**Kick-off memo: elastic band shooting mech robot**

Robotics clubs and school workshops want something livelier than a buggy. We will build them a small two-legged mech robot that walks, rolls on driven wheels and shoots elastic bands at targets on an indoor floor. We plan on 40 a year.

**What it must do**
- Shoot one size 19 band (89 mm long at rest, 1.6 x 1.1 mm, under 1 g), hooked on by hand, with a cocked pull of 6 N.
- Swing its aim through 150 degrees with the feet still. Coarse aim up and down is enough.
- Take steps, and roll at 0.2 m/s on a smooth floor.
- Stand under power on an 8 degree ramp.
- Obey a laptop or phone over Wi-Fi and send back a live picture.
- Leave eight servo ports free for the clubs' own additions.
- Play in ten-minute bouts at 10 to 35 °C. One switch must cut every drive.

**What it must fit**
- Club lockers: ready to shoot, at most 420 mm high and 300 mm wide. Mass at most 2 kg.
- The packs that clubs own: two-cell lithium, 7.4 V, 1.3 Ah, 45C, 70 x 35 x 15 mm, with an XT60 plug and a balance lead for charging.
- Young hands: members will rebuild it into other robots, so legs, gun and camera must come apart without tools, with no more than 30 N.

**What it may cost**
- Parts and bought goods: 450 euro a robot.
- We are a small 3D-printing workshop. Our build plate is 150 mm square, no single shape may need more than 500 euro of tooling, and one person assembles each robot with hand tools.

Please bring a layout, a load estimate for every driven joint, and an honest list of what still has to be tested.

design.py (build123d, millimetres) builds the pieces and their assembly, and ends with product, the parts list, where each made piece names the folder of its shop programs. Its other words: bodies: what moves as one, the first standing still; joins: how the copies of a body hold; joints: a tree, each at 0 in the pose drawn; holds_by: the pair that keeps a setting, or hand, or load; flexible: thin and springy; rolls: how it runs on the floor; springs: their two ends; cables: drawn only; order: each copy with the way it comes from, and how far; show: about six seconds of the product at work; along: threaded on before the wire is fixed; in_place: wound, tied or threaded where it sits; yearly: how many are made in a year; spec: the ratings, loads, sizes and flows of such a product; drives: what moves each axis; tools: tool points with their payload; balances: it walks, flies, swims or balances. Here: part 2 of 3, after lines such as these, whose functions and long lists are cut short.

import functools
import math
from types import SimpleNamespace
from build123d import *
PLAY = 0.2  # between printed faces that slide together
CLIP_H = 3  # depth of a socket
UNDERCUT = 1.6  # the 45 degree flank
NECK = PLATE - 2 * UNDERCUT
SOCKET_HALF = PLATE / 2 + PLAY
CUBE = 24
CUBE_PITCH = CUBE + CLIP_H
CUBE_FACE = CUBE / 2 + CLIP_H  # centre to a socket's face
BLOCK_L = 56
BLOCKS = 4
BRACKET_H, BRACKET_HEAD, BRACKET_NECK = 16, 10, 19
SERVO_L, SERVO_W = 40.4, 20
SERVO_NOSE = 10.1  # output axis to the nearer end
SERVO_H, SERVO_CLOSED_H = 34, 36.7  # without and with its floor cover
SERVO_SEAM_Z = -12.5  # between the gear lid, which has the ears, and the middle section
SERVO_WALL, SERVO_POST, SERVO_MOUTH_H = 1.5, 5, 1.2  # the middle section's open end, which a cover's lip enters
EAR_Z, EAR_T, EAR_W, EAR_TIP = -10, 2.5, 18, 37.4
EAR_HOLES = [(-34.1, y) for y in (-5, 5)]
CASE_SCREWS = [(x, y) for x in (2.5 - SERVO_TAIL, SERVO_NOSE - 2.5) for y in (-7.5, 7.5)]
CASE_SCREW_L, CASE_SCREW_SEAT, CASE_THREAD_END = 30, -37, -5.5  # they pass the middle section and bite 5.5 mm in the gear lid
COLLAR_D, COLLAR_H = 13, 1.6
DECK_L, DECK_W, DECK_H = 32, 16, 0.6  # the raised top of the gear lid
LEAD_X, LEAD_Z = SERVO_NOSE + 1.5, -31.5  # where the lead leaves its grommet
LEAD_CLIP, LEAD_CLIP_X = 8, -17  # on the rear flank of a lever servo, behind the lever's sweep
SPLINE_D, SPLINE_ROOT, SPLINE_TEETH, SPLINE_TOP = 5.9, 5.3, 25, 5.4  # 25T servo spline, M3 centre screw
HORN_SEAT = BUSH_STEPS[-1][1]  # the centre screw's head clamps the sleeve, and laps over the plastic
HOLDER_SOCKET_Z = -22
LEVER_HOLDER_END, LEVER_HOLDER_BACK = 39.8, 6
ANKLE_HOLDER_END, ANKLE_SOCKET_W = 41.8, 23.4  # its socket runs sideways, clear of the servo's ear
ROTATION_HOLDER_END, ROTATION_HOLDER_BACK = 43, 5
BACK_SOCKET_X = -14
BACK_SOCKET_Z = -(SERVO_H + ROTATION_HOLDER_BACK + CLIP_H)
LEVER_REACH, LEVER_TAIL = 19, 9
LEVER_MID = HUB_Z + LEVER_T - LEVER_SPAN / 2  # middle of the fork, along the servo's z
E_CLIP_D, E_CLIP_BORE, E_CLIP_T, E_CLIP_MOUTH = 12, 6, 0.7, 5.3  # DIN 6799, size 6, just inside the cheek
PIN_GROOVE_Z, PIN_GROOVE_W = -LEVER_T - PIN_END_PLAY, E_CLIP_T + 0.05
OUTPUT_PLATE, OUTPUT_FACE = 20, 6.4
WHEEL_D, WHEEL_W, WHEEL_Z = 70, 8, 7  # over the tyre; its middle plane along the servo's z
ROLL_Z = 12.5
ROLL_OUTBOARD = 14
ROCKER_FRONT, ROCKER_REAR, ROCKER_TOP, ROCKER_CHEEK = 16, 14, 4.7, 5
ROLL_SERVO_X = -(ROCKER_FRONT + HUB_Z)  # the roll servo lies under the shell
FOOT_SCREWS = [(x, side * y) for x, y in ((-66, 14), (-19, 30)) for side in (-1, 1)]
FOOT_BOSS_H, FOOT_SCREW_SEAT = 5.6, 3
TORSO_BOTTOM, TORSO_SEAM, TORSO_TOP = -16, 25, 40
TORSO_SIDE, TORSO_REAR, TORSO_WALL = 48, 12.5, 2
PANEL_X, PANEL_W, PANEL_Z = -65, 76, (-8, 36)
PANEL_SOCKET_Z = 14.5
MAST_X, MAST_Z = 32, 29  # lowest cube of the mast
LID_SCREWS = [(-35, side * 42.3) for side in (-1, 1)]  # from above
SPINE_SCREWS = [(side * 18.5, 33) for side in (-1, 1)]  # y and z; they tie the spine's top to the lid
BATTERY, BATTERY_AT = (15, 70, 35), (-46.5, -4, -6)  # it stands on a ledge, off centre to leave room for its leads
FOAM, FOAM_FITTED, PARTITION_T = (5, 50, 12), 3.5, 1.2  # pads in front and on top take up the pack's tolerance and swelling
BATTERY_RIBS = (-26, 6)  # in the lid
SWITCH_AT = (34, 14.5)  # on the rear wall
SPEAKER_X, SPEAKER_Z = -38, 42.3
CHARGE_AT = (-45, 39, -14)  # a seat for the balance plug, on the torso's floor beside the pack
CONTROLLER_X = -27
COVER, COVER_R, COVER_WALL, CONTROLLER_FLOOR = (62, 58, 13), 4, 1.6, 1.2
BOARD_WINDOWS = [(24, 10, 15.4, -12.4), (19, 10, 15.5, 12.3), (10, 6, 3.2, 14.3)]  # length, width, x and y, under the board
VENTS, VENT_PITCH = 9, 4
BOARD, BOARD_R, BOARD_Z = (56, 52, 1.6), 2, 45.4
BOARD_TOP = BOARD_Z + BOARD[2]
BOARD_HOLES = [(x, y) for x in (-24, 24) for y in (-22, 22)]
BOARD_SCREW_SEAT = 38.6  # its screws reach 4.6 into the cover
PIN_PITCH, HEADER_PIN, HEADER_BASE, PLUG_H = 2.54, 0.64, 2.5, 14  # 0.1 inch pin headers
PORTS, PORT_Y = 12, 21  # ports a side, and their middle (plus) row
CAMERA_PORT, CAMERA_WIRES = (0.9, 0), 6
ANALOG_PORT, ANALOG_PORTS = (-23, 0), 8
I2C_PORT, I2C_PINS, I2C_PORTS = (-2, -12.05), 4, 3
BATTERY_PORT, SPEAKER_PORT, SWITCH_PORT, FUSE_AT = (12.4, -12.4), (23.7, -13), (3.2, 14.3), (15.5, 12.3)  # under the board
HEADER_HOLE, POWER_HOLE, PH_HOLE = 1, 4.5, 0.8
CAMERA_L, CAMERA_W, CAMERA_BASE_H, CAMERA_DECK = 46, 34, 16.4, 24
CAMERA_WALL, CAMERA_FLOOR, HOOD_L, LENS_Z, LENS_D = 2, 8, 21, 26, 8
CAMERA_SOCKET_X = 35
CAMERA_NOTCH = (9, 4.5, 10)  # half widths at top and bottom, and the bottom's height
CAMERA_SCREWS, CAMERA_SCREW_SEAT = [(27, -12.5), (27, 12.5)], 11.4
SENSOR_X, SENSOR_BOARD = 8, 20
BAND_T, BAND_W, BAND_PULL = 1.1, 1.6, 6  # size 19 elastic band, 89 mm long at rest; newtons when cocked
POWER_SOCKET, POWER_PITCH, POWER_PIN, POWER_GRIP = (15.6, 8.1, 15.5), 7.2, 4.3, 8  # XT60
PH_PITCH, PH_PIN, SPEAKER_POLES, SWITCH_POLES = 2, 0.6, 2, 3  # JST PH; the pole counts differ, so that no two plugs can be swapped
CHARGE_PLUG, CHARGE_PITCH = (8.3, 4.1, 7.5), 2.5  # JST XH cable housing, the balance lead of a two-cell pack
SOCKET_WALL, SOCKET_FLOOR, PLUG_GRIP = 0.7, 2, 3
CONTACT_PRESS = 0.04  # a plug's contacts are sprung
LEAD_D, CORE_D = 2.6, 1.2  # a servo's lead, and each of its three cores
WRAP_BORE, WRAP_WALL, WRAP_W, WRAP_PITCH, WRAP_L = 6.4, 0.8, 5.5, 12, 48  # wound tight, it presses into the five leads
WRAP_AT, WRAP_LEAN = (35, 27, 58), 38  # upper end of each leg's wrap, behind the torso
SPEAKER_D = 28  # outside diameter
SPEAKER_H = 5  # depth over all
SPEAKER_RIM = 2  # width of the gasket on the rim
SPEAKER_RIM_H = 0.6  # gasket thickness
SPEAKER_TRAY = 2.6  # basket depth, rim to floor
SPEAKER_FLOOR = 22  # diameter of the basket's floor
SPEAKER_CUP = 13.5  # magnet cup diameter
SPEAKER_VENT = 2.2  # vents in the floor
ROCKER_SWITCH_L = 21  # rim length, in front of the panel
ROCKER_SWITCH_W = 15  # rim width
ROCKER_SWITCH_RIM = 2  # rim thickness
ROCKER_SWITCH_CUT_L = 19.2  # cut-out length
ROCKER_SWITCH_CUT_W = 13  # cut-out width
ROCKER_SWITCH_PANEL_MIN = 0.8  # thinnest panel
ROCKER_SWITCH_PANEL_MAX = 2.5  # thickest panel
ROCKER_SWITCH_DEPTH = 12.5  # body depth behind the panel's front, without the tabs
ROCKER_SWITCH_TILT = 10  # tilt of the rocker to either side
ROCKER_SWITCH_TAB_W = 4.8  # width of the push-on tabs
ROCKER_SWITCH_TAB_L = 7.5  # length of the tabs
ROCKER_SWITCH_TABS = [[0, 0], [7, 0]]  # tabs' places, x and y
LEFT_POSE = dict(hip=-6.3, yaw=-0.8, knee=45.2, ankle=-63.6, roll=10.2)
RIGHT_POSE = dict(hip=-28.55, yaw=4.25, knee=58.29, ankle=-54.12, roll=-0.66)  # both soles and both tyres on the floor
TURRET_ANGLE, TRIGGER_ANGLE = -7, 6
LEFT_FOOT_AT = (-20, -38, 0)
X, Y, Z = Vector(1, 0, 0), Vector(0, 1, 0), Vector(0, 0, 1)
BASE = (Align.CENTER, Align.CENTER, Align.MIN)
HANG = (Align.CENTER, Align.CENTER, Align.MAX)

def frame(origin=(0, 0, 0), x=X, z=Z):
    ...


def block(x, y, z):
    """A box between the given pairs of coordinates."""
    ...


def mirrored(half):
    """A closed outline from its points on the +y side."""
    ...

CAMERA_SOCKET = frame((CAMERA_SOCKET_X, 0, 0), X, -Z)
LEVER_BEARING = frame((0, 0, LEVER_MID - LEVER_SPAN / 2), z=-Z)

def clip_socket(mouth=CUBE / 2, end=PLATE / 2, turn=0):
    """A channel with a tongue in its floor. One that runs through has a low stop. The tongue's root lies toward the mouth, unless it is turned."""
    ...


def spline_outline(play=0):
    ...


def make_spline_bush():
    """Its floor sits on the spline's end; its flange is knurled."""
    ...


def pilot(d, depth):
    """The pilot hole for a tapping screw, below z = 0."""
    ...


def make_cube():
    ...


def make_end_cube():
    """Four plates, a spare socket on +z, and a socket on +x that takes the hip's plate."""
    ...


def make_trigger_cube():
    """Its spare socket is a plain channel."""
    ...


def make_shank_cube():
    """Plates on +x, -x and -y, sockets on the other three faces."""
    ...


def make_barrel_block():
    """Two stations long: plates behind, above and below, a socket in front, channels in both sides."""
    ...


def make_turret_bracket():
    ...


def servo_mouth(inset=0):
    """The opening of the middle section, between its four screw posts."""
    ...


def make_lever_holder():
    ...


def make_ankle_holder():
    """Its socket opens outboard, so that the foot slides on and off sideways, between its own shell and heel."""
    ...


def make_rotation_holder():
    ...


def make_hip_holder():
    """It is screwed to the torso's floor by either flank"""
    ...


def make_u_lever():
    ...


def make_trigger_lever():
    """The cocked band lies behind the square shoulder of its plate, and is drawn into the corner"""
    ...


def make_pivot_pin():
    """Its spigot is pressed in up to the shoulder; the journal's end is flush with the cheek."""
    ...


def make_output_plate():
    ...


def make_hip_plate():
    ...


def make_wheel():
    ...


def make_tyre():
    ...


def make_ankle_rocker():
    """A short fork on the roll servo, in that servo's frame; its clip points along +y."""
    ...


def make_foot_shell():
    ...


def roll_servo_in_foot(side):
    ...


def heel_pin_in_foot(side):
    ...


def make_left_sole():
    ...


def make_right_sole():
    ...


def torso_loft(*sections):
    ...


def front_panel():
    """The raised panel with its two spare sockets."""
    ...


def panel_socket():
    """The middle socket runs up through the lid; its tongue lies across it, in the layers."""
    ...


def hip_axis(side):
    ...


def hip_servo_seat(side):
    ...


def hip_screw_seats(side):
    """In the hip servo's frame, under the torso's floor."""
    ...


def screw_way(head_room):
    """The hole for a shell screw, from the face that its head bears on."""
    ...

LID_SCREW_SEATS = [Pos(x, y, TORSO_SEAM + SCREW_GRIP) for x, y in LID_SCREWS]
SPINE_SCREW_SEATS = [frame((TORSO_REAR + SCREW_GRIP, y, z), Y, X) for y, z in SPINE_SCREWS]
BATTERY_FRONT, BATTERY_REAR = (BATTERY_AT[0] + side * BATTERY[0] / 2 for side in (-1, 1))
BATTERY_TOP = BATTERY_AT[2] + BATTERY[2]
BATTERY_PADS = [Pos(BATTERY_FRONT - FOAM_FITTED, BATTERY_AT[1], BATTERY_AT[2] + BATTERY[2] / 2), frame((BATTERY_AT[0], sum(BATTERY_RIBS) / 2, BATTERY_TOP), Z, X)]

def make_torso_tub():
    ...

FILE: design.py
def make_torso_lid():
    ceiling = TORSO_TOP - TORSO_WALL
    with BuildPart() as lid:
        add(torso_loft((TORSO_SEAM, 0.4), (TORSO_SEAM + 0.4,), (TORSO_TOP - 1,), (TORSO_TOP, 1)))
        add(front_panel() & block((-100, 0), (-50, 50), (TORSO_SEAM, TORSO_TOP)))
        add(torso_loft((TORSO_SEAM - 2.5, TORSO_WALL + 0.5), (TORSO_SEAM + 1, TORSO_WALL + 0.5)))  # lip that locates it in the tub
        add(torso_loft((TORSO_SEAM - 3, TORSO_WALL + 1.7), (TORSO_SEAM + 1, TORSO_WALL + 1.7), (TORSO_SEAM + 3, TORSO_WALL), (ceiling, TORSO_WALL)), mode=Mode.SUBTRACT)
        add(panel_socket(), mode=Mode.SUBTRACT)
        for y in BATTERY_RIBS:  # they press the pad on the battery's top
            add(block((BATTERY_FRONT + 1, BATTERY_REAR - 5), (y - 2, y + 2), (BATTERY_TOP + FOAM_FITTED, ceiling + 1)))
        # posts and bosses for its four screws
        for x, y in LID_SCREWS:
            add(block((x - 3.6, x + 3.6), (y - 5, y + 5), (TORSO_SEAM - 3, TORSO_SEAM)), mode=Mode.SUBTRACT)
            with Locations((x, y, TORSO_SEAM)):
                Cylinder(4.5, ceiling + 1 - TORSO_SEAM, align=BASE)
        with Locations(*LID_SCREW_SEATS):
            add(screw_way(TORSO_TOP), mode=Mode.SUBTRACT)
        for y, z in SPINE_SCREWS:
            add(block((TORSO_REAR - 9.5, TORSO_REAR - 1), (y - 3.5, y + 3.5), (z - 3.5, ceiling + 0.6)))
            with Locations(frame((TORSO_REAR, y, z), Y, X)):
                add(pilot(2.9, 8.2), mode=Mode.SUBTRACT)
        extrude(Pos(CONTROLLER_X, 0, TORSO_TOP) * controller_openings(), -TORSO_WALL, mode=Mode.SUBTRACT)
        with Locations(*[(CONTROLLER_X + x, y, BOARD_SCREW_SEAT) for x, y in BOARD_HOLES]):
            Cylinder(2.4, BOARD_SCREW_SEAT - ceiling, align=HANG, mode=Mode.SUBTRACT)
    return lid.part


def controller_openings():
    """Screw holes, plug windows and the speaker's hole, in the torso's lid and the controller's base"""
    with BuildSketch() as openings:
        with Locations(*BOARD_HOLES):
            Circle(1.25)
        for length, width, x, y in BOARD_WINDOWS:
            with Locations((x, y)):
                RectangleRounded(length, width, 1)
        with Locations((SPEAKER_X - CONTROLLER_X, 0)):
            Circle(SPEAKER_D / 2 - 1.8)
    return openings.sketch


def make_controller_base():
    """The floor inside the cover, with seats for the board and the speaker"""
    height = BOARD_Z - TORSO_TOP
    with BuildPart() as base:
        with BuildSketch():
            RectangleRounded(COVER[0] - 2 * (COVER_WALL + PLAY), COVER[1] - 2 * (COVER_WALL + PLAY), COVER_R - COVER_WALL - PLAY)
        extrude(amount=CONTROLLER_FLOOR)
        with Locations(*BOARD_HOLES):
            Cylinder(2.8, height, align=BASE)
        with BuildSketch(Plane.XY.offset(CONTROLLER_FLOOR)):
            with Locations((SPEAKER_X - CONTROLLER_X, 0)):
                Circle(SPEAKER_D / 2 + 1.6)
                Circle(SPEAKER_D / 2 + 0.1, mode=Mode.SUBTRACT)
        extrude(amount=1)
        extrude(controller_openings(), height, mode=Mode.SUBTRACT)
    return base.part


def header_windows():
    """Middle, and pins along x and y, of each header on top of the board."""
    return [((0, -PORT_Y), PORTS, 3), ((0, PORT_Y), PORTS, 3), (ANALOG_PORT, 3, ANALOG_PORTS), (I2C_PORT, I2C_PINS, I2C_PORTS)]


def make_controller_cover():
    length, width, height = COVER
    with BuildPart() as cover:
        with BuildSketch():
            RectangleRounded(length, width, COVER_R)
        extrude(amount=height)
        fillet(cover.faces().sort_by(Axis.Z)[-1].edges(), 1.5)
        with BuildSketch():
            RectangleRounded(length - 2 * COVER_WALL, width - 2 * COVER_WALL, COVER_R - COVER_WALL)
        extrude(amount=height - COVER_WALL, mode=Mode.SUBTRACT)
        with BuildSketch(Plane.XZ):  # vents, and a slot at the foot
            with Locations((1, 6)):
                with GridLocations(VENT_PITCH, 0, VENTS, 1):
                    SlotOverall(8.5, 1.6, rotation=90)
            with Locations((11, 0)):
                Rectangle(7, 1.8)
        extrude(amount=width, both=True, mode=Mode.SUBTRACT)
        with Locations(*[(x, y, BOARD_TOP - TORSO_TOP) for x, y in BOARD_HOLES]):
            Cylinder(2.7, height - 1 - BOARD_TOP + TORSO_TOP, align=BASE)
        with Locations(*[frame((x, y, BOARD_TOP - TORSO_TOP), z=-Z) for x, y in BOARD_HOLES]):
            add(pilot(2.2, 5.2), mode=Mode.SUBTRACT)
        with BuildSketch(Plane.XY.offset(height)):
            for middle, along, across in header_windows():
                with Locations(middle):
                    Rectangle(along * PIN_PITCH + 0.8, across * PIN_PITCH + 0.8)
            with Locations(CAMERA_PORT):
                Rectangle(*(size + 0.8 for size in ph_size(CAMERA_WIRES)[:2]), rotation=90)
        extrude(amount=-COVER_WALL, mode=Mode.SUBTRACT)
    return cover.part


def make_controller_board():
    with BuildPart() as board:
        with BuildSketch():
            RectangleRounded(*BOARD[:2], BOARD_R)
            with Locations(*BOARD_HOLES):
                Circle(1.35, mode=Mode.SUBTRACT)
            for middle, along, across in header_windows():
                with Locations(middle):
                    with GridLocations(PIN_PITCH, PIN_PITCH, along, across):
                        Circle(HEADER_HOLE / 2, mode=Mode.SUBTRACT)
            for middle, grid, d in ((BATTERY_PORT, (POWER_PITCH, 0, 2, 1), POWER_HOLE), (SPEAKER_PORT, (PH_PITCH, 0, SPEAKER_POLES, 1), PH_HOLE),
                                    (SWITCH_PORT, (PH_PITCH, 0, SWITCH_POLES, 1), PH_HOLE), (CAMERA_PORT, (0, PH_PITCH, 1, CAMERA_WIRES), PH_HOLE)):
                with Locations(middle):
                    with GridLocations(*grid):
                        Circle(d / 2, mode=Mode.SUBTRACT)
        extrude(amount=BOARD[2])
    return board.part


# ================================================================ camera
def camera_notch(inset):
    top, bottom, low = CAMERA_NOTCH
    with BuildSketch(Plane.YZ) as notch:
        Polygon((inset - top, CAMERA_BASE_H), (inset / 2 - bottom, low + 0.8 * inset), (bottom - inset / 2, low + 0.8 * inset), (top - inset, CAMERA_BASE_H), align=None)
    return notch.sketch


def make_camera_base():
    with BuildPart() as base:
        add(block((0, CAMERA_L), (-CAMERA_W / 2, CAMERA_W / 2), (0, CAMERA_BASE_H)))
        fillet(base.edges().filter_by(Axis.Z), 1.5)
        chamfer(base.faces().filter_by(Axis.Z).edges(), 0.6)
        inside = CAMERA_W / 2 - CAMERA_WALL
        add(block((2 * CAMERA_WALL, CAMERA_L - CAMERA_WALL), (-inside, inside), (CAMERA_FLOOR, CAMERA_BASE_H)), mode=Mode.SUBTRACT)
        extrude(camera_notch(0), CAMERA_WALL, dir=X, mode=Mode.SUBTRACT)
        back = SENSOR_X + 1.6 + PLAY
        for side in (-1, 1):  # ledges under the camera's board and posts behind it
            add(block((SENSOR_X - 1, back + 3), (side * 7, side * 9.5), (CAMERA_FLOOR, LENS_Z - SENSOR_BOARD / 2 - PLAY)))
            add(block((back, back + 3), (side * 7, side * 9.5), (CAMERA_FLOOR, LENS_Z + 3)))
        with Locations(*[(x, y, CAMERA_FLOOR) for x, y in CAMERA_SCREWS]):
            Cylinder(3.6, CAMERA_BASE_H - CAMERA_FLOOR, align=BASE)
        with Locations(*[frame((x, y, 0), z=-Z) for x, y in CAMERA_SCREWS]):
            CounterBoreHole(1.25, 2.3, CAMERA_SCREW_SEAT, CAMERA_BASE_H)
        with Locations(CAMERA_SOCKET):
            add(clip_socket(CAMERA_L - CAMERA_SOCKET_X), mode=Mode.SUBTRACT)
    return base.part


def hood_body(inset):
    with BuildPart() as body:
        with BuildSketch(Plane.YZ.offset(inset)):
            with Locations((0, LENS_Z)):
                Circle(CAMERA_W / 2 - inset)
                Rectangle(CAMERA_W - 2 * inset, CAMERA_W, align=(Align.CENTER, Align.MAX))
        extrude(amount=HOOD_L - 2 * inset)
        add(block((HOOD_L - 4, CAMERA_L - inset), (inset - CAMERA_W / 2, CAMERA_W / 2 - inset), (0, CAMERA_DECK - inset)))
        split(bisect_by=Plane.XY.offset(CAMERA_BASE_H))
        if not inset:
            fillet(body.faces().sort_by(Axis.X)[0].edges().filter_by(lambda edge: edge.center().Z > CAMERA_BASE_H + 1), 1.5)
            fillet(body.faces().sort_by(Axis.X)[-1].edges().filter_by(Axis.Z), 1.5)
    return body.part


def make_camera_hood():
    with BuildPart() as hood:
        add(hood_body(0))
        add(hood_body(CAMERA_WALL), mode=Mode.SUBTRACT)
        extrude(camera_notch(1), CAMERA_WALL - PLAY, dir=X)
        with Locations(frame((0, 0, LENS_Z), Y, -X)):
            CounterSinkHole(LENS_D / 2 + 0.15, LENS_D / 2 + 0.6, CAMERA_WALL, 90)
        with Locations(*[(x, y, CAMERA_BASE_H) for x, y in CAMERA_SCREWS]):
            Cylinder(3.6, CAMERA_DECK - 1 - CAMERA_BASE_H, align=BASE)
        with Locations(*[frame((x, y, CAMERA_BASE_H), z=-Z) for x, y in CAMERA_SCREWS]):
            add(pilot(2.2, 5.8), mode=Mode.SUBTRACT)
        add(block((CAMERA_L - 8, CAMERA_L - 3), (-8.5, 8.5), (CAMERA_DECK - CAMERA_WALL, CAMERA_DECK)), mode=Mode.SUBTRACT)  # slot for the flat cable
    return hood.part


# ================================================================ bought parts
def servo_case(height):
    """Before it is fitted its front ear is snipped off, so that a lever can swing round that end; where a holder closes it, the floor cover is unscrewed."""
    middle = SERVO_NOSE - SERVO_L / 2
    with BuildPart() as case:
        with Locations((middle, 0, 0)):
            Box(SERVO_L, SERVO_W, height, align=HANG)
        fillet(case.edges().filter_by(Axis.Z), 1)
        chamfer(case.faces().sort_by(Axis.Z)[-1].edges(), 0.8)
        for z in (SERVO_SEAM_Z, -SERVO_H):  # seams between lid, middle and floor
            with BuildSketch(Plane.XY.offset(z)):
                with Locations((middle, 0)):
                    Rectangle(SERVO_L + 1, SERVO_W + 1)
                    RectangleRounded(SERVO_L - 0.5, SERVO_W - 0.5, 0.8, mode=Mode.SUBTRACT)
            extrude(amount=-0.3, mode=Mode.SUBTRACT)
        with BuildSketch(Plane.XY.offset(EAR_Z)):
            with Locations((-EAR_TIP, 0)):
                RectangleRounded(12, EAR_W, 1.6, align=(Align.MIN, Align.CENTER))
            with Locations(*EAR_HOLES):
                Circle(2.1, mode=Mode.SUBTRACT)
            with Locations((SERVO_NOSE, 0)):  # the stump of the front ear
                Rectangle(2 * PLAY, EAR_W)
        extrude(amount=EAR_T)
        with BuildSketch():
            with Locations(((COLLAR_D - DECK_L) / 2, 0)):
                RectangleRounded(DECK_L, DECK_W, 3)
        extrude(amount=DECK_H)
        with BuildSketch():
            Circle(COLLAR_D / 2)
            with Locations((-8, 0)):
                Circle(5)
        extrude(amount=COLLAR_H)
        with Locations((0, 0, COLLAR_H)):
            Hole(SPLINE_D / 2 + 0.1, 3.1)
        add(block((SERVO_NOSE - 1, LEAD_X), (-3.2, 3.2), (LEAD_Z - 2, LEAD_Z + 2)))  # the lead's grommet
        if height == SERVO_H:
            extrude(Pos(0, 0, -height) * servo_mouth(), SERVO_MOUTH_H, mode=Mode.SUBTRACT)
            with Locations(*[frame((x, y, -height), z=-Z) for x, y in CASE_SCREWS]):
                CounterBoreHole(1, 1.15, height + SERVO_SEAM_Z, height + CASE_THREAD_END)
    return case.part


def make_servo_case():
    return servo_case(SERVO_H)


def make_wheel_servo_case():
    return servo_case(SERVO_H)


def make_closed_servo_case():
    return servo_case(SERVO_CLOSED_H)


def make_servo_output():
    with BuildPart() as output:
        with Locations((0, 0, COLLAR_H)):
            Cylinder(SPLINE_D / 2, 3, align=HANG)
        extrude(Pos(0, 0, COLLAR_H) * spline_outline(), SPLINE_TOP - COLLAR_H)
        with Locations((0, 0, SPLINE_TOP)):
            Hole(1.5, 6)
    return output.part


def make_wheel_servo_output():
    return make_servo_output()


def screw(d, length, head_d, head_h, point):
    """A pointed pan head screw with a cross recess; its origin is the face that bears on the work."""
    with BuildPart() as part:
        with BuildSketch(Plane.XZ):
            Polygon((0, -length), (0.1 * d, -length), (d / 2, point - length), (d / 2, 0), (head_d / 2, 0), (head_d / 2, 0.5 * head_h), (0.32 * head_d, head_h),
                    (0, head_h), align=None)
        revolve(axis=Axis.Z)
        with BuildSketch(Plane.XY.offset(head_h)):
            Rectangle(0.5 * head_d, 0.12 * head_d)
            Rectangle(0.12 * head_d, 0.5 * head_d)
        extrude(amount=-0.6 * head_h, mode=Mode.SUBTRACT)
    return part.part


def make_case_screw():
    with BuildPart() as part:
        Cylinder(1, CASE_SCREW_L, align=HANG)
        chamfer(part.edges().sort_by(Axis.Z)[0], 0.25)
        Cylinder(1.9, 2, align=BASE)
        chamfer(part.edges().sort_by(Axis.Z)[-1], 0.15)
        with BuildSketch(Plane.XY.offset(2)):
            RegularPolygon(0.75, 6, major_radius=False)
        extrude(amount=-1.1, mode=Mode.SUBTRACT)
    return part.part


def make_tapping_screw():
    return screw(2.9, 9.5, 5.5, 2.4, 2.3)


def make_board_screw():
    return screw(2.2, 13, 4.2, 1.8, 1.8)


def make_camera_screw():
    return screw(2.2, 9.5, 4.2, 1.8, 1.8)


def make_spline_screw():
    with BuildPart() as part:
        Cylinder(1.5, 6, align=HANG)
        chamfer(part.edges().sort_by(Axis.Z)[0], 0.35)
        with BuildSketch(Plane.XZ):
            with BuildLine():
                Polyline((1.15, 1.65), (0, 1.65), (0, 0), (2.85, 0), (2.85, 0.25))
                RadiusArc((1.15, 1.65), (2.85, 0.25), 3)
            make_face()
        revolve(axis=Axis.Z)
        with BuildSketch(Plane.XY.offset(1.65)):
            RegularPolygon(1, 6, major_radius=False)
        extrude(amount=-1.1, mode=Mode.SUBTRACT)
    return part.part


def make_e_clip():
    with BuildPart() as clip:
        with BuildSketch():
            Circle(E_CLIP_D / 2)
            Circle(E_CLIP_BORE / 2, mode=Mode.SUBTRACT)
            Rectangle(E_CLIP_D, E_CLIP_MOUTH, align=(Align.MIN, Align.CENTER), mode=Mode.SUBTRACT)
        extrude(amount=E_CLIP_T)
    return clip.part


def header_pins(along, across):
    with BuildPart() as pins:
        with BuildSketch(Plane.XY.offset(-3)):
            with GridLocations(PIN_PITCH, PIN_PITCH, along, across):
                Rectangle(HEADER_PIN, HEADER_PIN)
        extrude(amount=11.5)
    return pins.part


def header_bar(along, across):
    with BuildPart() as bar:
        Box(along * PIN_PITCH, across * PIN_PITCH, HEADER_BASE, align=BASE)
        with GridLocations(PIN_PITCH, PIN_PITCH, along, across):
            Box(HEADER_PIN - CONTACT_PRESS, HEADER_PIN - CONTACT_PRESS, HEADER_BASE, align=BASE, mode=Mode.SUBTRACT)
    return bar.part


def make_port_header():
    return header_bar(PORTS, 3)


def make_port_pins():
    return header_pins(PORTS, 3)


def make_analog_header():
    return header_bar(3, ANALOG_PORTS)


def make_analog_pins():
    return header_pins(3, ANALOG_PORTS)


def make_i2c_header():
    return header_bar(I2C_PINS, I2C_PORTS)


def make_i2c_pins():
    return header_pins(I2C_PINS, I2C_PORTS)


def make_servo_plug():
    with BuildPart() as part:
        Box(PIN_PITCH - 0.1, 3 * PIN_PITCH, PLUG_H, align=BASE)
        with GridLocations(0, PIN_PITCH, 1, 3):
            Box(HEADER_PIN - CONTACT_PRESS, HEADER_PIN - CONTACT_PRESS, 6.3, align=BASE, mode=Mode.SUBTRACT)
    return part.part


def make_lead_clip():
    """A pad that sticks to z = 0, and a finger that reaches over a flat lead on its +y side."""
    with BuildPart() as clip:
        with BuildSketch(Plane.YZ):
            edge, tip, over = -2 * CORE_D, 2 * CORE_D, CORE_D + 0.1
            Polygon((edge - LEAD_CLIP, 0), (edge, 0), (edge, over), (tip - 0.5, over), (tip - 0.5, 0.7), (tip, 0.7), (tip, over + 0.8), (edge - 1.2, over + 0.8),
                    (edge - 1.2, 1), (edge - LEAD_CLIP, 1), align=None)
        extrude(amount=LEAD_CLIP / 2, both=True)
    return clip.part


def make_camera_module():
    """Lens, lens holder, sensor board and cable socket; x runs back from the lens."""
    with BuildPart() as module:
        with Locations(frame(x=Y, z=X)):
            Cylinder(LENS_D / 2, 4, align=BASE)
            Cone(2.8, 1.2, 1, align=BASE, mode=Mode.SUBTRACT)
        add(block((CAMERA_WALL, SENSOR_X), (-6.5, 6.5), (-6.5, 6.5)))
        add(block((SENSOR_X, SENSOR_X + 1.6), (-SENSOR_BOARD / 2, SENSOR_BOARD / 2), (-SENSOR_BOARD / 2, SENSOR_BOARD / 2)))
        add(block((SENSOR_X + 1.6, SENSOR_X + 5), (-5, 5), (-9, -5)))
    return module.part


def make_battery():
    with BuildPart() as pack:
        Box(*BATTERY, align=BASE)
        fillet(pack.edges(), 2)
    return pack.part


def make_battery_pad():
    with BuildPart() as pad:
        Box(*FOAM, align=(Align.MIN, Align.CENTER, Align.CENTER))
    return pad.part


def make_speaker_basket():
    a, b, g = SPEAKER_D / 2 - SPEAKER_RIM - 0.8, SPEAKER_FLOOR / 2, -SPEAKER_RIM_H
    with BuildPart() as basket:
        with BuildSketch(Plane.XZ):  # 0.5 mm sheet, pressed to a tray with a flat rim
            with BuildLine():
                Polyline((0, -SPEAKER_TRAY), (b, -SPEAKER_TRAY), (a, g), (SPEAKER_D / 2, g), (SPEAKER_D / 2, g - 0.5), (a + 0.5, g - 0.5),
                         (b + 0.4, -SPEAKER_TRAY - 0.5), (0, -SPEAKER_TRAY - 0.5), close=True)
            make_face()
        revolve(axis=Axis.Z)
        with PolarLocations((SPEAKER_CUP + SPEAKER_FLOOR) / 4, 6):
            Cylinder(SPEAKER_VENT / 2, 100, mode=Mode.SUBTRACT)
        with Locations((0, 0, -SPEAKER_H)):
            Cylinder(SPEAKER_CUP / 2, SPEAKER_H - SPEAKER_TRAY, align=(Align.CENTER, Align.CENTER, Align.MIN))  # the magnet in its cup
        fillet(basket.edges().group_by(Axis.Z)[0], 0.5)
    return basket.part


def make_speaker_cone():
    a, g, c = SPEAKER_D / 2 - SPEAKER_RIM, -SPEAKER_RIM_H, SPEAKER_CUP * 0.36
    roll, low = 0.07 * SPEAKER_D, -SPEAKER_TRAY + 0.6
    with BuildPart() as cone:
        with BuildSketch(Plane.XZ):  # rim, roll, cone and dome: one curve drawn twice, 0.25 mm apart
            with BuildLine():
                for up in (0, 0.25):
                    Line((a - 0.02, g + up), (a - 0.8, g + up))
                    ThreePointArc((a - 0.8, g + up), (a - 0.8 - roll / 2, g + up + 0.1 * roll), (a - 0.8 - roll, g + up))
                    Line((a - 0.8 - roll, g + up), (c, low + up))
                    ThreePointArc((c, low + up), (c / 2, low + up + 0.19 * c), (0, low + up + 0.25 * c))
                Line((a - 0.02, g), (a - 0.02, g + 0.25))
                Line((0, low + 0.25 * c), (0, low + 0.25 * c + 0.25))
            make_face()
        revolve(axis=Axis.Z)
    return cone.part


def make_speaker_gasket():
    with BuildPart() as gasket:
        Cylinder(SPEAKER_D / 2, SPEAKER_RIM_H, align=(Align.CENTER, Align.CENTER, Align.MAX))
        Cylinder(SPEAKER_D / 2 - SPEAKER_RIM, SPEAKER_RIM_H, align=(Align.CENTER, Align.CENTER, Align.MAX), mode=Mode.SUBTRACT)
    return gasket.part


def make_speaker_terminals():
    wide = (SPEAKER_FLOOR - SPEAKER_CUP) / 2 - 0.6
    with BuildPart() as terminals:
        with Locations((0, -(SPEAKER_FLOOR + SPEAKER_CUP) / 4, -SPEAKER_TRAY - 0.5)):
            Box(SPEAKER_CUP * 0.38, wide, 0.6, align=(Align.CENTER, Align.CENTER, Align.MAX))
        with Locations((-SPEAKER_CUP * 0.1, -(SPEAKER_FLOOR + SPEAKER_CUP) / 4, -SPEAKER_TRAY - 1.1),
                       (SPEAKER_CUP * 0.1, -(SPEAKER_FLOOR + SPEAKER_CUP) / 4, -SPEAKER_TRAY - 1.1)):
            Cylinder(min(wide, SPEAKER_CUP * 0.2) * 0.4, 0.2, align=(Align.CENTER, Align.CENTER, Align.MAX))  # solder
    return terminals.part


def make_rocker_switch_housing():
    with BuildPart() as housing:
        with Locations((0, 0, ROCKER_SWITCH_RIM / 2)):
            Box(ROCKER_SWITCH_L, ROCKER_SWITCH_W, ROCKER_SWITCH_RIM)
        fillet(housing.edges().filter_by(Axis.Z), 1)
        chamfer(housing.faces().sort_by(Axis.Z)[-1].edges(), 0.5)
        with Locations((0, 0, -ROCKER_SWITCH_DEPTH / 2)):
            Box(ROCKER_SWITCH_CUT_L - 0.3, ROCKER_SWITCH_CUT_W - 0.3, ROCKER_SWITCH_DEPTH)
        with BuildSketch(Plane.XZ):  # snap wedges at both ends; their slopes take every panel thickness
            end = ROCKER_SWITCH_CUT_L / 2 - 0.2
            Polygon((end, -ROCKER_SWITCH_PANEL_MIN), (end + 0.75, -ROCKER_SWITCH_PANEL_MAX - 0.4), (end, -ROCKER_SWITCH_DEPTH * 0.65), align=None)
            mirror(about=Plane.YZ)
        extrude(amount=ROCKER_SWITCH_CUT_W * 0.22, both=True)
        with Locations((0, 0, -2.5 - ROCKER_SWITCH_L / 10)):  # well for the rocker
            Box(ROCKER_SWITCH_CUT_L - 2.3, ROCKER_SWITCH_CUT_W - 1.7, ROCKER_SWITCH_L, align=(Align.CENTER, Align.CENTER, Align.MIN), mode=Mode.SUBTRACT)
        with Locations(Location((0, 0, ROCKER_SWITCH_RIM / 2), (90, 0, 0))):
            Cylinder(0.65, ROCKER_SWITCH_CUT_W - 0.8, mode=Mode.SUBTRACT)  # the rocker's pivots snap in here
        with Locations(*[(x, y, -ROCKER_SWITCH_DEPTH - ROCKER_SWITCH_TAB_L / 2) for x, y in ROCKER_SWITCH_TABS]):
            Box(0.8, ROCKER_SWITCH_TAB_W, ROCKER_SWITCH_TAB_L)
        with Locations(*[Location((x, y, -ROCKER_SWITCH_DEPTH - ROCKER_SWITCH_TAB_L * 0.6), (0, 90, 0)) for x, y in ROCKER_SWITCH_TABS]):
            Cylinder(ROCKER_SWITCH_TAB_W / 7, 2, mode=Mode.SUBTRACT)
    return housing.part


def make_rocker_switch_rocker():
    r, slope = ROCKER_SWITCH_CUT_L / 2 - 1.3, math.tan(math.radians(ROCKER_SWITCH_TILT))
    top = ROCKER_SWITCH_RIM / 2 + 0.3  # height of the V's bottom above the pivot
    with BuildPart() as level:
        with BuildSketch(Plane.XZ):
            Circle(r)
            Polygon((0, top), (r, top + r * slope), (r, -2), (-r, -2), (-r, top + r * slope), align=None, mode=Mode.INTERSECT)
        extrude(amount=ROCKER_SWITCH_CUT_W / 2 - 1, both=True)
        with Locations(Location((0, 0, 0), (90, 0, 0))):
            Cylinder(0.6, ROCKER_SWITCH_CUT_W - 0.9)
        with BuildSketch(Plane(Location((0.55 * r, 0, top + 0.55 * r * slope), (0, -ROCKER_SWITCH_TILT, 0)))):
            Rectangle(r * 0.4, 0.6)  # I: on
        extrude(amount=-0.2, mode=Mode.SUBTRACT)
        with BuildSketch(Plane(Location((-0.55 * r, 0, top + 0.55 * r * slope), (0, ROCKER_SWITCH_TILT, 0)))):
            Circle(r * 0.2)  # O: off
            Circle(r * 0.2 - 0.5, mode=Mode.SUBTRACT)
        extrude(amount=-0.2, mode=Mode.SUBTRACT)
    with BuildPart() as rocker:
        with Locations(Location((0, 0, ROCKER_SWITCH_RIM / 2), (0, -ROCKER_SWITCH_TILT, 0))):
            add(level.part)
    return rocker.part


def socket(size, pins, pitch, pin_d):
    """A keyed socket that stands on a board; its pins run along x."""
    length, width, height = size
    with BuildPart() as part:
        Box(*size, align=BASE)
        with Locations((0, 0, SOCKET_FLOOR)):
            add(keyed_body(length - 2 * SOCKET_WALL, width - 2 * SOCKET_WALL, height), mode=Mode.SUBTRACT)
        with GridLocations(pitch, 0, pins, 1):
            Cylinder(pin_d / 2, 2.4, align=HANG)
    return part.part


def keyed_body(length, width, height):
    with BuildPart() as part:
        Box(length, width, height, align=BASE)
        chamfer(part.edges().filter_by(Axis.Z).group_by(Axis.X)[-1], 0.8)
    return part.part


def socket_plug(size, grip=PLUG_GRIP):
    length, width, height = size
    return keyed_body(length - 2 * SOCKET_WALL, width - 2 * SOCKET_WALL + CONTACT_PRESS, height + grip - SOCKET_FLOOR)


def ph_size(poles):
    return poles * PH_PITCH + 1.9, 4.5, 6


def ph_socket(poles):
    return socket(ph_size(poles), poles, PH_PITCH, PH_PIN)


def make_power_socket():
    return socket(POWER_SOCKET, 2, POWER_PITCH, POWER_PIN)


def make_power_plug():
    return socket_plug(POWER_SOCKET, POWER_GRIP)


def make_speaker_socket():
    return ph_socket(SPEAKER_POLES)


def make_speaker_plug():
    return socket_plug(ph_size(SPEAKER_POLES))


def make_switch_socket():
    return ph_socket(SWITCH_POLES)


def make_switch_plug():
    return socket_plug(ph_size(SWITCH_POLES))


def make_camera_header():
    return ph_socket(CAMERA_WIRES)


def make_camera_plug():
    return socket_plug(ph_size(CAMERA_WIRES))


def make_charge_plug():
    """Its three female contacts lie sunk behind the holes in its nose."""
    with BuildPart() as plug:
        add(keyed_body(*CHARGE_PLUG))
        with GridLocations(CHARGE_PITCH, 0, 3, 1):
            Box(1, 1, 4, align=BASE, mode=Mode.SUBTRACT)
    return plug.part


def make_spiral_wrap():
    radius = (WRAP_BORE + WRAP_WALL) / 2
    with BuildPart() as wrap:
        with BuildLine() as coil:
            Helix(WRAP_PITCH, WRAP_L, radius)
        with BuildSketch(Plane.XZ):
            with Locations((radius, 0)):
                Rectangle(WRAP_WALL, WRAP_W)
        sweep(path=coil.line, is_frenet=True)
    return wrap.part


def make_elastic_band():
    """Stretched along x from the floor of the muzzle's socket to the neck of the trigger's plate."""
    with BuildPart() as band:
        with BuildSketch() as loop:
            Polygon(*mirrored([(-BAND_T / 2, CUBE / 2 + 0.3 + BAND_T), (BAND_SPAN + BAND_T / 2, NECK / 2 + 0.3 + BAND_T)]), align=None)
            fillet(loop.vertices(), BAND_T + 0.2)
            with BuildSketch(mode=Mode.SUBTRACT) as inside:
                Polygon(*mirrored([(BAND_T / 2, CUBE / 2 + 0.3), (BAND_SPAN - BAND_T / 2, NECK / 2 + 0.3)]), align=None)
                fillet(inside.vertices(), 0.2)
        extrude(amount=BAND_W / 2, both=True)
    return band.part


# ================================================================ where everything stands
def servo(case, output):
    return SimpleNamespace(case=case, output=output)

def leg(torso, side, hip, yaw, knee, ankle, roll):
    """The frames of one leg from the hip down; side is -1 on the left."""
    out = side * Y
    reach = CUBE / 2 + ROTATION_HOLDER_END
    to_cube = LEVER_REACH + CUBE_FACE
    off_fork = LEVER_MID - HOLDER_SOCKET_Z  # a lever holder's socket lies so far off the middle of its fork
    f = SimpleNamespace(side=side, name="left" if side < 0 else "right", pose=dict(hip=hip, yaw=yaw, knee=knee, ankle=ankle, roll=roll))
    f.hip = torso * hip_axis(side) * Rot(0, hip, 0)
    f.hip_servo = servo(torso * hip_axis(side) * hip_servo_seat(side), f.hip * hip_servo_seat(side))
    f.hip_cube = f.hip * frame(x=-out, z=-X)
    yaw_axis = f.hip * Pos(reach, 0, HOLDER_SOCKET_Z)
    f.thigh = yaw_axis * Rot(0, 0, yaw)
    f.yaw_servo = servo(yaw_axis * frame(z=-Z), f.thigh * frame(z=-Z))
    f.knee = f.thigh * Pos(0, -side * off_fork, -OUTPUT_FACE - LEVER_HOLDER_END)
    f.shank = f.knee * Rot(0, knee, 0)
    seat = frame(out * LEVER_MID, -Z, -out)
    f.knee_servo = servo(f.knee * seat, f.shank * seat)
    f.shank_cube = f.shank * frame((0, 0, -to_cube), -side * X)
    f.inner_cube = f.shank * frame((0, -side * CUBE_PITCH, -to_cube), X, -Z)  # the body's weight drives the ankle's plate home
    axle = f.shank * frame((reach, -side * HOLDER_SOCKET_Z, -to_cube), X, out)
    f.wheel_servo = servo(axle, axle)
    ankle_axis = f.shank * Pos(0, -side * CUBE_PITCH, -2 * to_cube)
    f.ankle = ankle_axis * Rot(0, ankle, 0)
    seat = frame(-out * LEVER_MID, Z, out)
    f.ankle_servo = servo(f.ankle * seat, ankle_axis * seat)
    f.roll_axis = f.ankle * Pos(0, -side * off_fork, -ANKLE_HOLDER_END - ROCKER_TOP)
    f.foot = f.roll_axis * Rot(roll, 0, 0) * Pos(0, -side * ROLL_OUTBOARD, -ROLL_Z)
    f.roll_servo = servo(f.foot * roll_servo_in_foot(side), f.roll_axis * frame((ROLL_SERVO_X, 0, 0), Y, X))
    return f


TORSO = Pos(LEFT_FOOT_AT) * leg(Location(), -1, **LEFT_POSE).foot.inverse()
LEFT, RIGHT = LEGS = leg(TORSO, -1, **LEFT_POSE), leg(TORSO, 1, **RIGHT_POSE)

FRONT_CUBE = TORSO * frame((PANEL_X - CUBE / 2, 0, PANEL_SOCKET_Z), Y, -X)
CAMERA = TORSO * Pos(PANEL_X - CUBE / 2 - CAMERA_SOCKET_X, 0, PANEL_SOCKET_Z + CUBE / 2)
MAST_CUBES = [TORSO * Pos(MAST_X, 0, MAST_Z + k * CUBE_PITCH) for k in range(2)]
BRACKET = MAST_CUBES[-1] * Pos(0, 0, CUBE_FACE)
TURRET_AXIS = BRACKET * Pos(0, 0, BRACKET_H + OUTPUT_FACE)
GUN = TURRET_AXIS * Rot(0, 0, TURRET_ANGLE)
TURRET_SERVO = servo(GUN * frame(z=-Z), TURRET_AXIS * frame(z=-Z))
BARREL = [GUN * Pos(-ROTATION_HOLDER_END - k * BLOCK_L, 0, -HOLDER_SOCKET_Z) * Rot(180 * (k == BLOCKS - 1), 0, 0) for k in range(BLOCKS)]
RISER = GUN * Pos(BACK_SOCKET_X, 0, CUBE / 2 - BACK_SOCKET_Z)
TRIGGER_CUBE = RISER * frame((0, 0, CUBE_PITCH), X, -Y)
trigger_seat = RISER * frame((-CUBE / 2 - LEVER_HOLDER_END, HOLDER_SOCKET_Z, CUBE_PITCH), -X, -Y)
TRIGGER_SERVO = servo(trigger_seat, trigger_seat * Rot(0, 0, -TRIGGER_ANGLE))
BOARD_AT = TORSO * Pos(CONTROLLER_X, 0, BOARD_Z)
HEADERS_AT = BOARD_AT * Pos(0, 0, BOARD[2])
SWITCH = TORSO * frame((TORSO_REAR, *SWITCH_AT), Y, X)
SPEAKER = TORSO * Pos(SPEAKER_X, 0, SPEAKER_Z)
CHARGE_PORT = TORSO * Pos(CHARGE_AT)
POWER_IN = BOARD_AT * frame((*BATTERY_PORT, 0), -X, -Z)  # the chamfered end of an XT60 is minus, and lies over the ground pad
SPEAKER_OUT, SWITCH_IN = (BOARD_AT * frame((*middle, 0), X, -Z) for middle in (SPEAKER_PORT, SWITCH_PORT))
CAMERA_IN = HEADERS_AT * frame((*CAMERA_PORT, 0), Y)
WRAPS = {side: TORSO * Pos(WRAP_AT[0], side * WRAP_AT[1], WRAP_AT[2]) * Rot(0, 180 - WRAP_LEAN, 0) for side in (-1, 1)}


def point(place, *at):
    return (place * Pos(*at)).position


def way(place, direction):
    return point(place, *direction) - place.position


MUZZLE_HOOK = point(GUN, CLIP_H - ROTATION_HOLDER_END - BLOCKS * BLOCK_L - BAND_T / 2 - 0.2, 0, SOCKET_HALF - BAND_W / 2 - 0.2 - HOLDER_SOCKET_Z)
TRIGGER_HOOK = point(TRIGGER_SERVO.output, LEVER_REACH + UNDERCUT / 2, -NECK / 2 - BAND_W / 2, LEVER_MID)
BAND_SPAN = (TRIGGER_HOOK - MUZZLE_HOOK).length
BAND = frame(MUZZLE_HOOK, TRIGGER_HOOK - MUZZLE_HOOK, (TRIGGER_HOOK - MUZZLE_HOOK).cross(way(GUN, Y)))

# The servos in the order in which their copies are numbered.
LEVER_SERVOS = [LEFT.knee_servo, RIGHT.knee_servo, LEFT.ankle_servo, RIGHT.ankle_servo, TRIGGER_SERVO]
PLATE_SERVOS = [LEFT.yaw_servo, RIGHT.yaw_servo, TURRET_SERVO]
WHEEL_SERVOS = [LEFT.wheel_servo, RIGHT.wheel_servo]
HIP_SERVOS = [LEFT.hip_servo, RIGHT.hip_servo]
ROLL_SERVOS = [LEFT.roll_servo, RIGHT.roll_servo]
OPEN_SERVOS = LEVER_SERVOS + PLATE_SERVOS + HIP_SERVOS
HELD_SERVOS = OPEN_SERVOS + WHEEL_SERVOS
POSITION_SERVOS = OPEN_SERVOS + ROLL_SERVOS
LEAD_SIDES = [LEFT.side, RIGHT.side, LEFT.side, RIGHT.side, -1]  # the flank that each lever servo's lead follows

# The port of each servo: side of the board, and place in the row from the front.
SERVO_PORTS = {
    "left roll": (-1, 5), "left wheel": (-1, 6), "left ankle": (-1, 7), "left knee": (-1, 8), "left hip yaw": (-1, 9), "left hip pitch": (-1, 10), "turret": (-1, 11),
    "right roll": (1, 0), "right wheel": (1, 1), "right ankle": (1, 2), "right knee": (1, 8), "right hip yaw": (1, 9), "right hip pitch": (1, 10), "trigger": (1, 11),
}
PLUGS = {name: HEADERS_AT * Pos((k - (PORTS - 1) / 2) * PIN_PITCH, side * PORT_Y, HEADER_BASE) for name, (side, k) in SERVO_PORTS.items()}
UP = Rot(180, 0, 0)  # a screw that is driven along +z
PINS = [*[s.case * LEVER_BEARING for s in LEVER_SERVOS], *[f.foot * heel_pin_in_foot(f.side) for f in LEGS]]
LEAD_CLIPS = [s.case * frame((LEAD_CLIP_X, side * SERVO_W / 2, LEAD_Z), side * X, side * Y) for s, side in zip(LEVER_SERVOS, LEAD_SIDES)]

if __name__ == "__main__":
    cube, end_cube, shank_cube, barrel_block = make_cube(), make_end_cube(), make_shank_cube(), make_barrel_block()
    spline_bush, pivot_pin, e_clip, lead_clip = make_spline_bush(), make_pivot_pin(), make_e_clip(), make_lead_clip()
    lever_holder, ankle_holder, hip_holder = make_lever_holder(), make_ankle_holder(), make_hip_holder()
    rotation_holder, u_lever = make_rotation_holder(), make_u_lever()
    output_plate, hip_plate, wheel, tyre = make_output_plate(), make_hip_plate(), make_wheel(), make_tyre()
    rocker, foot_shell = make_ankle_rocker(), make_foot_shell()
    open_case, wheel_case, closed_case = make_servo_case(), make_wheel_servo_case(), make_closed_servo_case()
    output, wheel_output = make_servo_output(), make_wheel_servo_output()
    port_header, port_pins, servo_plug = make_port_header(), make_port_pins(), make_servo_plug()
    case_screw, tapping_screw, spline_screw = make_case_screw(), make_tapping_screw(), make_spline_screw()
    board_screw, camera_screw, spiral_wrap, battery_pad = make_board_screw(), make_camera_screw(), make_spiral_wrap(), make_battery_pad()
    assembly = Compound(children=[
        TORSO * make_torso_tub(),  # Torso tub-1
        TORSO * make_torso_lid(),  # Torso lid-1
        TORSO * Pos(CONTROLLER_X, 0, TORSO_TOP) * make_controller_base(),  # Controller base-1
        TORSO * Pos(CONTROLLER_X, 0, TORSO_TOP) * make_controller_cover(),  # Controller cover-1
        BOARD_AT * make_controller_board(),  # Controller board-1
        *[HEADERS_AT * Pos(0, side * PORT_Y) * port_header for side in (-1, 1)],  # Port header
        *[HEADERS_AT * Pos(0, side * PORT_Y) * port_pins for side in (-1, 1)],  # Port pins
        CAMERA_IN * make_camera_header(),  # Camera header-1
        HEADERS_AT * Pos(ANALOG_PORT) * make_analog_header(),  # Analog header-1
        HEADERS_AT * Pos(ANALOG_PORT) * make_analog_pins(),  # Analog pins-1
        HEADERS_AT * Pos(I2C_PORT) * make_i2c_header(),  # I2C header-1
        HEADERS_AT * Pos(I2C_PORT) * make_i2c_pins(),  # I2C pins-1
        *[place * servo_plug for place in PLUGS.values()],  # Servo plug
        CAMERA_IN * Pos(0, 0, SOCKET_FLOOR) * make_camera_plug(),  # Camera plug-1
        TORSO * Pos(BATTERY_AT) * make_battery(),  # Battery-1
        *[TORSO * place * battery_pad for place in BATTERY_PADS],  # Battery pad
        POWER_IN * make_power_socket(),  # Power socket-1
        POWER_IN * Pos(0, 0, SOCKET_FLOOR) * make_power_plug(),  # Power plug-1
        SPEAKER_OUT * make_speaker_socket(),  # Speaker socket-1
        SPEAKER_OUT * Pos(0, 0, SOCKET_FLOOR) * make_speaker_plug(),  # Speaker plug-1
        SWITCH_IN * make_switch_socket(),  # Switch socket-1
        SWITCH_IN * Pos(0, 0, SOCKET_FLOOR) * make_switch_plug(),  # Switch plug-1
        CHARGE_PORT * make_charge_plug(),  # Charge plug-1
        SPEAKER * make_speaker_basket(),  # Speaker basket-1
        SPEAKER * make_speaker_cone(),  # Speaker cone-1
        SPEAKER * make_speaker_gasket(),  # Speaker gasket-1
        SPEAKER * make_speaker_terminals(),  # Speaker terminals-1
        SWITCH * make_rocker_switch_housing(),  # Switch housing-1
        SWITCH * make_rocker_switch_rocker(),  # Switch rocker-1
        *[place * spiral_wrap for place in WRAPS.values()],  # Spiral wrap
        CAMERA * make_camera_base(),  # Camera base-1
        CAMERA * make_camera_hood(),  # Camera hood-1
        CAMERA * Pos(0, 0, LENS_Z) * make_camera_module(),  # Camera module-1
        *[f.hip_cube * end_cube for f in LEGS],  # End cube
        FRONT_CUBE * end_cube,  # End cube-3
        *[f.inner_cube * cube for f in LEGS],  # Cube
        *[place * cube for place in MAST_CUBES],  # Cube
        RISER * cube,  # Cube-5
        TRIGGER_CUBE * make_trigger_cube(),  # Trigger cube-1
        *[f.shank_cube * shank_cube for f in LEGS],  # Shank cube
        BRACKET * make_turret_bracket(),  # Turret bracket-1
        *[place * barrel_block for place in BARREL],  # Barrel block
        BAND * make_elastic_band(),  # Elastic band-1
        *[s.case * open_case for s in OPEN_SERVOS],  # Servo case
        *[s.case * closed_case for s in ROLL_SERVOS],  # Closed servo case
        *[s.output * output for s in POSITION_SERVOS],  # Servo output
        *[s.case * wheel_case for s in WHEEL_SERVOS],  # Wheel servo case
        *[s.output * wheel_output for s in WHEEL_SERVOS],  # Wheel servo output
        *[s.case * lever_holder for s in (LEFT.knee_servo, RIGHT.knee_servo, TRIGGER_SERVO)],  # Lever holder
        *[f.ankle_servo.case * ankle_holder for f in LEGS],  # Ankle holder
        *[s.case * hip_holder for s in HIP_SERVOS],  # Hip holder
        *[s.case * rotation_holder for s in PLATE_SERVOS + WHEEL_SERVOS],  # Rotation holder
        *[s.output * u_lever for s in LEVER_SERVOS[:-1]],  # U-lever
        TRIGGER_SERVO.output * make_trigger_lever(),  # Trigger lever-1
        *[place * lead_clip for place in LEAD_CLIPS],  # Lead clip
        *[s.output * spline_bush for s in POSITION_SERVOS + WHEEL_SERVOS],  # Spline bush
        *[place * pivot_pin for place in PINS],  # Pivot pin
        *[place * Pos(0, 0, PIN_GROOVE_Z - PIN_GROOVE_W) * e_clip for place in PINS],  # E-clip
        *[s.output * output_plate for s in PLATE_SERVOS],  # Output plate
        *[s.output * hip_plate for s in HIP_SERVOS],  # Hip plate
        *[s.output * rocker for s in ROLL_SERVOS],  # Ankle rocker
        *[s.output * wheel for s in WHEEL_SERVOS],  # Wheel
        *[s.output * Pos(0, 0, WHEEL_Z) * tyre for s in WHEEL_SERVOS],  # Tyre
        LEFT.foot * make_left_sole(),  # Left sole-1
        RIGHT.foot * make_right_sole(),  # Right sole-1
        *[f.foot * foot_shell for f in LEGS],  # Foot shell
        *[s.output * Pos(0, 0, HORN_SEAT) * spline_screw for s in POSITION_SERVOS + WHEEL_SERVOS],  # Spline screw
        *[s.case * Pos(x, y, CASE_SCREW_SEAT) * UP * case_screw for s in HELD_SERVOS for x, y in CASE_SCREWS],  # Case screw
        *[s.case * Pos(x, y, EAR_Z + EAR_T) * tapping_screw for s in HELD_SERVOS for x, y in EAR_HOLES],  # Ear screw
        *[s.case * Pos(x, y, EAR_Z) * UP * tapping_screw for s in ROLL_SERVOS for x, y in EAR_HOLES],  # Ear screw
        *[f.foot * Pos(x, y, FOOT_SCREW_SEAT) * UP * tapping_screw for f in LEGS for x, y in FOOT_SCREWS],  # Shell screw
        *[TORSO * seat * tapping_screw for seat in LID_SCREW_SEATS + SPINE_SCREW_SEATS],  # Shell screw
        *[f.hip_servo.case * seat * tapping_screw for f in LEGS for seat in hip_screw_seats(f.side)],  # Shell screw
        *[TORSO * Pos(CONTROLLER_X + x, y, BOARD_SCREW_SEAT) * UP * board_screw for x, y in BOARD_HOLES],  # Board screw
        *[CAMERA * Pos(x, y, CAMERA_SCREW_SEAT) * UP * camera_screw for x, y in CAMERA_SCREWS],  # Camera screw
    ])


# ================================================================ the product
def copies(name, first, count):
    return [f"{name}-{first + k}" for k in range(count)]


# By the servo's number: its holder, and what sits on its spline. Held servos 11 and 12 are the wheels', whose outputs are 13 and 14.
HOLDERS = [*copies("Lever holder", 1, 2), *copies("Ankle holder", 1, 2), "Lever holder-3", *copies("Rotation holder", 1, 3), *copies("Hip holder", 1, 2),
           *copies("Rotation holder", 4, 2)]
HORNS = [*copies("U-lever", 1, 4), "Trigger lever-1", *copies("Output plate", 1, 3), *copies("Hip plate", 1, 2), *copies("Ankle rocker", 1, 2), *copies("Wheel", 1, 2)]
PIN_SEATS = [*HOLDERS[:len(LEVER_SERVOS)], *copies("Ankle rocker", 1, 2)]


def leg_clips(n):
    """n is 1 on the left and 2 on the right."""
    return [
        (f"Hip plate-{n}", f"End cube-{n}"), (f"End cube-{n}", f"Rotation holder-{n}"), (f"Output plate-{n}", f"Lever holder-{n}"),
        (f"U-lever-{n}", f"Shank cube-{n}"), (f"Cube-{n}", f"Shank cube-{n}"), (f"Shank cube-{n}", f"Rotation holder-{n + 3}"),
        (f"U-lever-{n + 2}", f"Cube-{n}"), (f"Ankle rocker-{n}", f"Ankle holder-{n}"),
    ]


# Every clip: the copy with the plate, and the copy with the socket.
CLIPS = [
    *leg_clips(1), *leg_clips(2),
    ("End cube-3", "Torso tub-1"), ("End cube-3", "Camera base-1"),
    ("Cube-3", "Torso tub-1"), ("Cube-4", "Cube-3"), ("Turret bracket-1", "Cube-4"), ("Output plate-3", "Turret bracket-1"),
    ("Barrel block-1", "Rotation holder-3"), *[(f"Barrel block-{k + 1}", f"Barrel block-{k}") for k in range(1, BLOCKS)],
    ("Cube-5", "Rotation holder-3"), ("Trigger cube-1", "Cube-5"), ("Trigger cube-1", "Lever holder-3"),
]


def case_of(n):
    """What stays with the case of held servo n: case, holder and their screws."""
    case = f"Servo case-{n}" if n <= 10 else f"Wheel servo case-{n - 10}"
    return [case, HOLDERS[n - 1], *copies("Case screw", 4 * n - 3, 4), *copies("Ear screw", 2 * n - 1, 2)]


def pivot_of(n):
    return [f"Pivot pin-{n}", f"E-clip-{n}"]


def lever_case_of(n):
    return [*case_of(n), *pivot_of(n), f"Lead clip-{n}"]


def output_of(n):
    return [f"Servo output-{n}" if n <= 12 else f"Wheel servo output-{n - 12}", f"Spline screw-{n}", f"Spline bush-{n}", HORNS[n - 1]]


def put(what, place=None, direction=None, travel=None):
    """A lever, plate or wheel comes with its bush."""
    step = {"put": what if isinstance(what, list) else [f"@{what} with bush" if what in HORNS else what]}
    return step if place is None else {**step, "from": way(place, direction), "travel": travel}


def bush_group(n, s):
    return {"group": f"{HORNS[n - 1]} with bush", "steps": [put([HORNS[n - 1]]), put(f"Spline bush-{n}", s.output, -Z, 7)]}


def module(name, n):
    """Held servo n is built aside: the holder and its screws, then its lever, plate or wheel. A hip's plate comes later."""
    s, (case, held, *screws) = HELD_SERVOS[n - 1], case_of(n)
    spline, centre_screw, _, horn = output_of(n if n <= 10 else n + 2)
    steps = [put([case, spline]), put(held, s.case, -Z, 32), put(screws[:4], s.case, -Z, 40), put(screws[4:], s.case, Z, 18)]
    if s in LEVER_SERVOS:
        steps += [put(f"Lead clip-{n}", LEAD_CLIPS[n - 1], Z, 6), {**put(horn), "path": [way(s.output, 3.6 * Z), way(s.output, 32 * X)]},
                  put(f"Pivot pin-{n}", s.case, -Z, 13), put(f"E-clip-{n}", s.case, X if n < 5 else -X, 16)]
    elif s not in HIP_SERVOS:
        steps += [put(horn, s.case, Z, 6)]
    if s in WHEEL_SERVOS:
        steps += [put(f"Tyre-{n - 10}", s.case, Z, 10)]
    return {"group": name, "steps": steps if s in HIP_SERVOS else [*steps, put(centre_screw, s.case, Z, 12)]}


def foot_module(f, n):
    """The foot is built round its rocker."""
    return {"group": f"{f.name} foot unit", "steps": [
        put(f"Ankle rocker-{n}"),
        put([f"Closed servo case-{n}", f"Servo output-{n + 10}"], f.foot, -X, 15),
        put(f"Spline screw-{n + 10}", f.foot, X, 35),
        put(f"{f.name.title()} sole-1", f.foot, -Z, 30),
        put(copies("Ear screw", 2 * n + 23, 2), f.foot, -X, 70),
        put(f"Pivot pin-{n + 5}", f.foot, X, 25),
        put(f"E-clip-{n + 5}", f.foot, -Z, 20),
        {"put": [f"Foot shell-{n}"], "path": [way(f.foot, 8 * Z), way(f.foot, -80 * X)]},
        put(copies("Shell screw", 4 * n - 3, 4), f.foot, -Z, 15),
    ]}


def leg_modules(f, n):
    """What is built aside; n is 1 on the left and 2 on the right."""
    return [
        module(f"{f.name} hip unit", n + 8), module(f"{f.name} yaw unit", n + 5), module(f"{f.name} knee unit", n), module(f"{f.name} wheel unit", n + 10),
        module(f"{f.name} ankle unit", n + 2), foot_module(f, n),
        {"group": f"{f.name} haunch", "steps": [put(f"@{f.name} yaw unit"), put(f"End cube-{n}", f.yaw_servo.case, Y, 45)]},
        {"group": f"{f.name} shin", "steps": [put(f"@{f.name} ankle unit"), put(f"Cube-{n}", f.inner_cube, -X, 50)]},
    ]


def leg_order(f, n):
    """The modules are clipped on from the hip down."""
    return [
        put(f"Hip plate-{n}", f.hip_servo.case, Z, 8),
        put(f"Spline screw-{n + 8}", f.hip_servo.case, Z, 15),
        put(f"@{f.name} haunch", f.hip, -X, 130),
        put(f"@{f.name} knee unit", f.knee_servo.case, -Y, 60),
        put(f"Shank cube-{n}", f.shank_cube, Y, 55),
        {"put": [f"@{f.name} wheel unit"], "path": [way(f.wheel_servo.case, -19.5 * Y), way(f.wheel_servo.case, 60 * X)]},
        put(f"@{f.name} shin", f.shank, -Z, 60),
        {"put": [f"@{f.name} foot unit"], "path": [way(f.ankle_servo.case, 21 * Z), way(f.ankle_servo.case, -60 * X)]},
    ]


def leg_bodies(f, n):
    return {
        f"{f.name} hip": [*output_of(n + 8), f"End cube-{n}", *case_of(n + 5)],
        f"{f.name} thigh": [*output_of(n + 5), *lever_case_of(n)],
        f"{f.name} shank": [*output_of(n), f"Shank cube-{n}", f"Cube-{n}", *output_of(n + 2), *case_of(n + 10)],
        f"{f.name} wheel": [*output_of(n + 12), f"Tyre-{n}"],
        f"{f.name} ankle": [*lever_case_of(n + 2), *output_of(n + 10), *pivot_of(n + 5)],
        f"{f.name} foot": [f"{f.name.title()} sole-1", f"Foot shell-{n}", f"Closed servo case-{n}", *copies("Ear screw", 2 * n + 23, 2), *copies("Shell screw", 4 * n - 3, 4)],
    }


def hinge(name, on, moves, place, axis, angle=None, half=90):
    """A servo's joint: so far each way from straight, counted from the pose."""
    joint = {"name": name, "type": "hinge", "on": on, "moves": moves, "at": place.position, "axis": way(place, axis)}
    return joint if angle is None else {**joint, "range": [round(-half - angle, 2), round(half - angle, 2)]}


def leg_joints(f):
    hip, thigh, shank, ankle, foot, wheel = (f"{f.name} {link}" for link in ("hip", "thigh", "shank", "ankle", "foot", "wheel"))
    return [
        hinge(f"{f.name} hip pitch", "torso", hip, f.hip, Y, f.pose["hip"]),
        hinge(f"{f.name} hip yaw", hip, thigh, f.thigh, Z, f.pose["yaw"]),
        hinge(f"{f.name} knee", thigh, shank, f.knee, Y, f.pose["knee"]),
        hinge(f"{f.name} ankle", shank, ankle, f.ankle, Y, f.pose["ankle"]),
        hinge(f"{f.name} roll", ankle, foot, f.roll_axis, X, f.pose["roll"], 30),
        hinge(f"{f.name} wheel", shank, wheel, f.wheel_servo.case * Pos(0, 0, WHEEL_Z), f.side * Z),
    ]


def drive(joint, case, output):
    """Steady torque is a third of the stall torque."""
    stall, speed = (1.3, 360) if "Wheel" in case else (1.9, 375)
    return {"joint": joint, "by": [case, output], "rated": round(stall / 3, 2), "peak": stall, "speed": speed, "brake": False}


def leg_drives(f, n):
    return [
        drive(f"{f.name} hip pitch", f"Servo case-{n + 8}", f"Servo output-{n + 8}"),
        drive(f"{f.name} hip yaw", f"Servo case-{n + 5}", f"Servo output-{n + 5}"),
        drive(f"{f.name} knee", f"Servo case-{n}", f"Servo output-{n}"),
        drive(f"{f.name} ankle", f"Servo case-{n + 2}", f"Servo output-{n + 2}"),
        drive(f"{f.name} roll", f"Closed servo case-{n}", f"Servo output-{n + 10}"),
        drive(f"{f.name} wheel", f"Wheel servo case-{n}", f"Wheel servo output-{n}"),
    ]
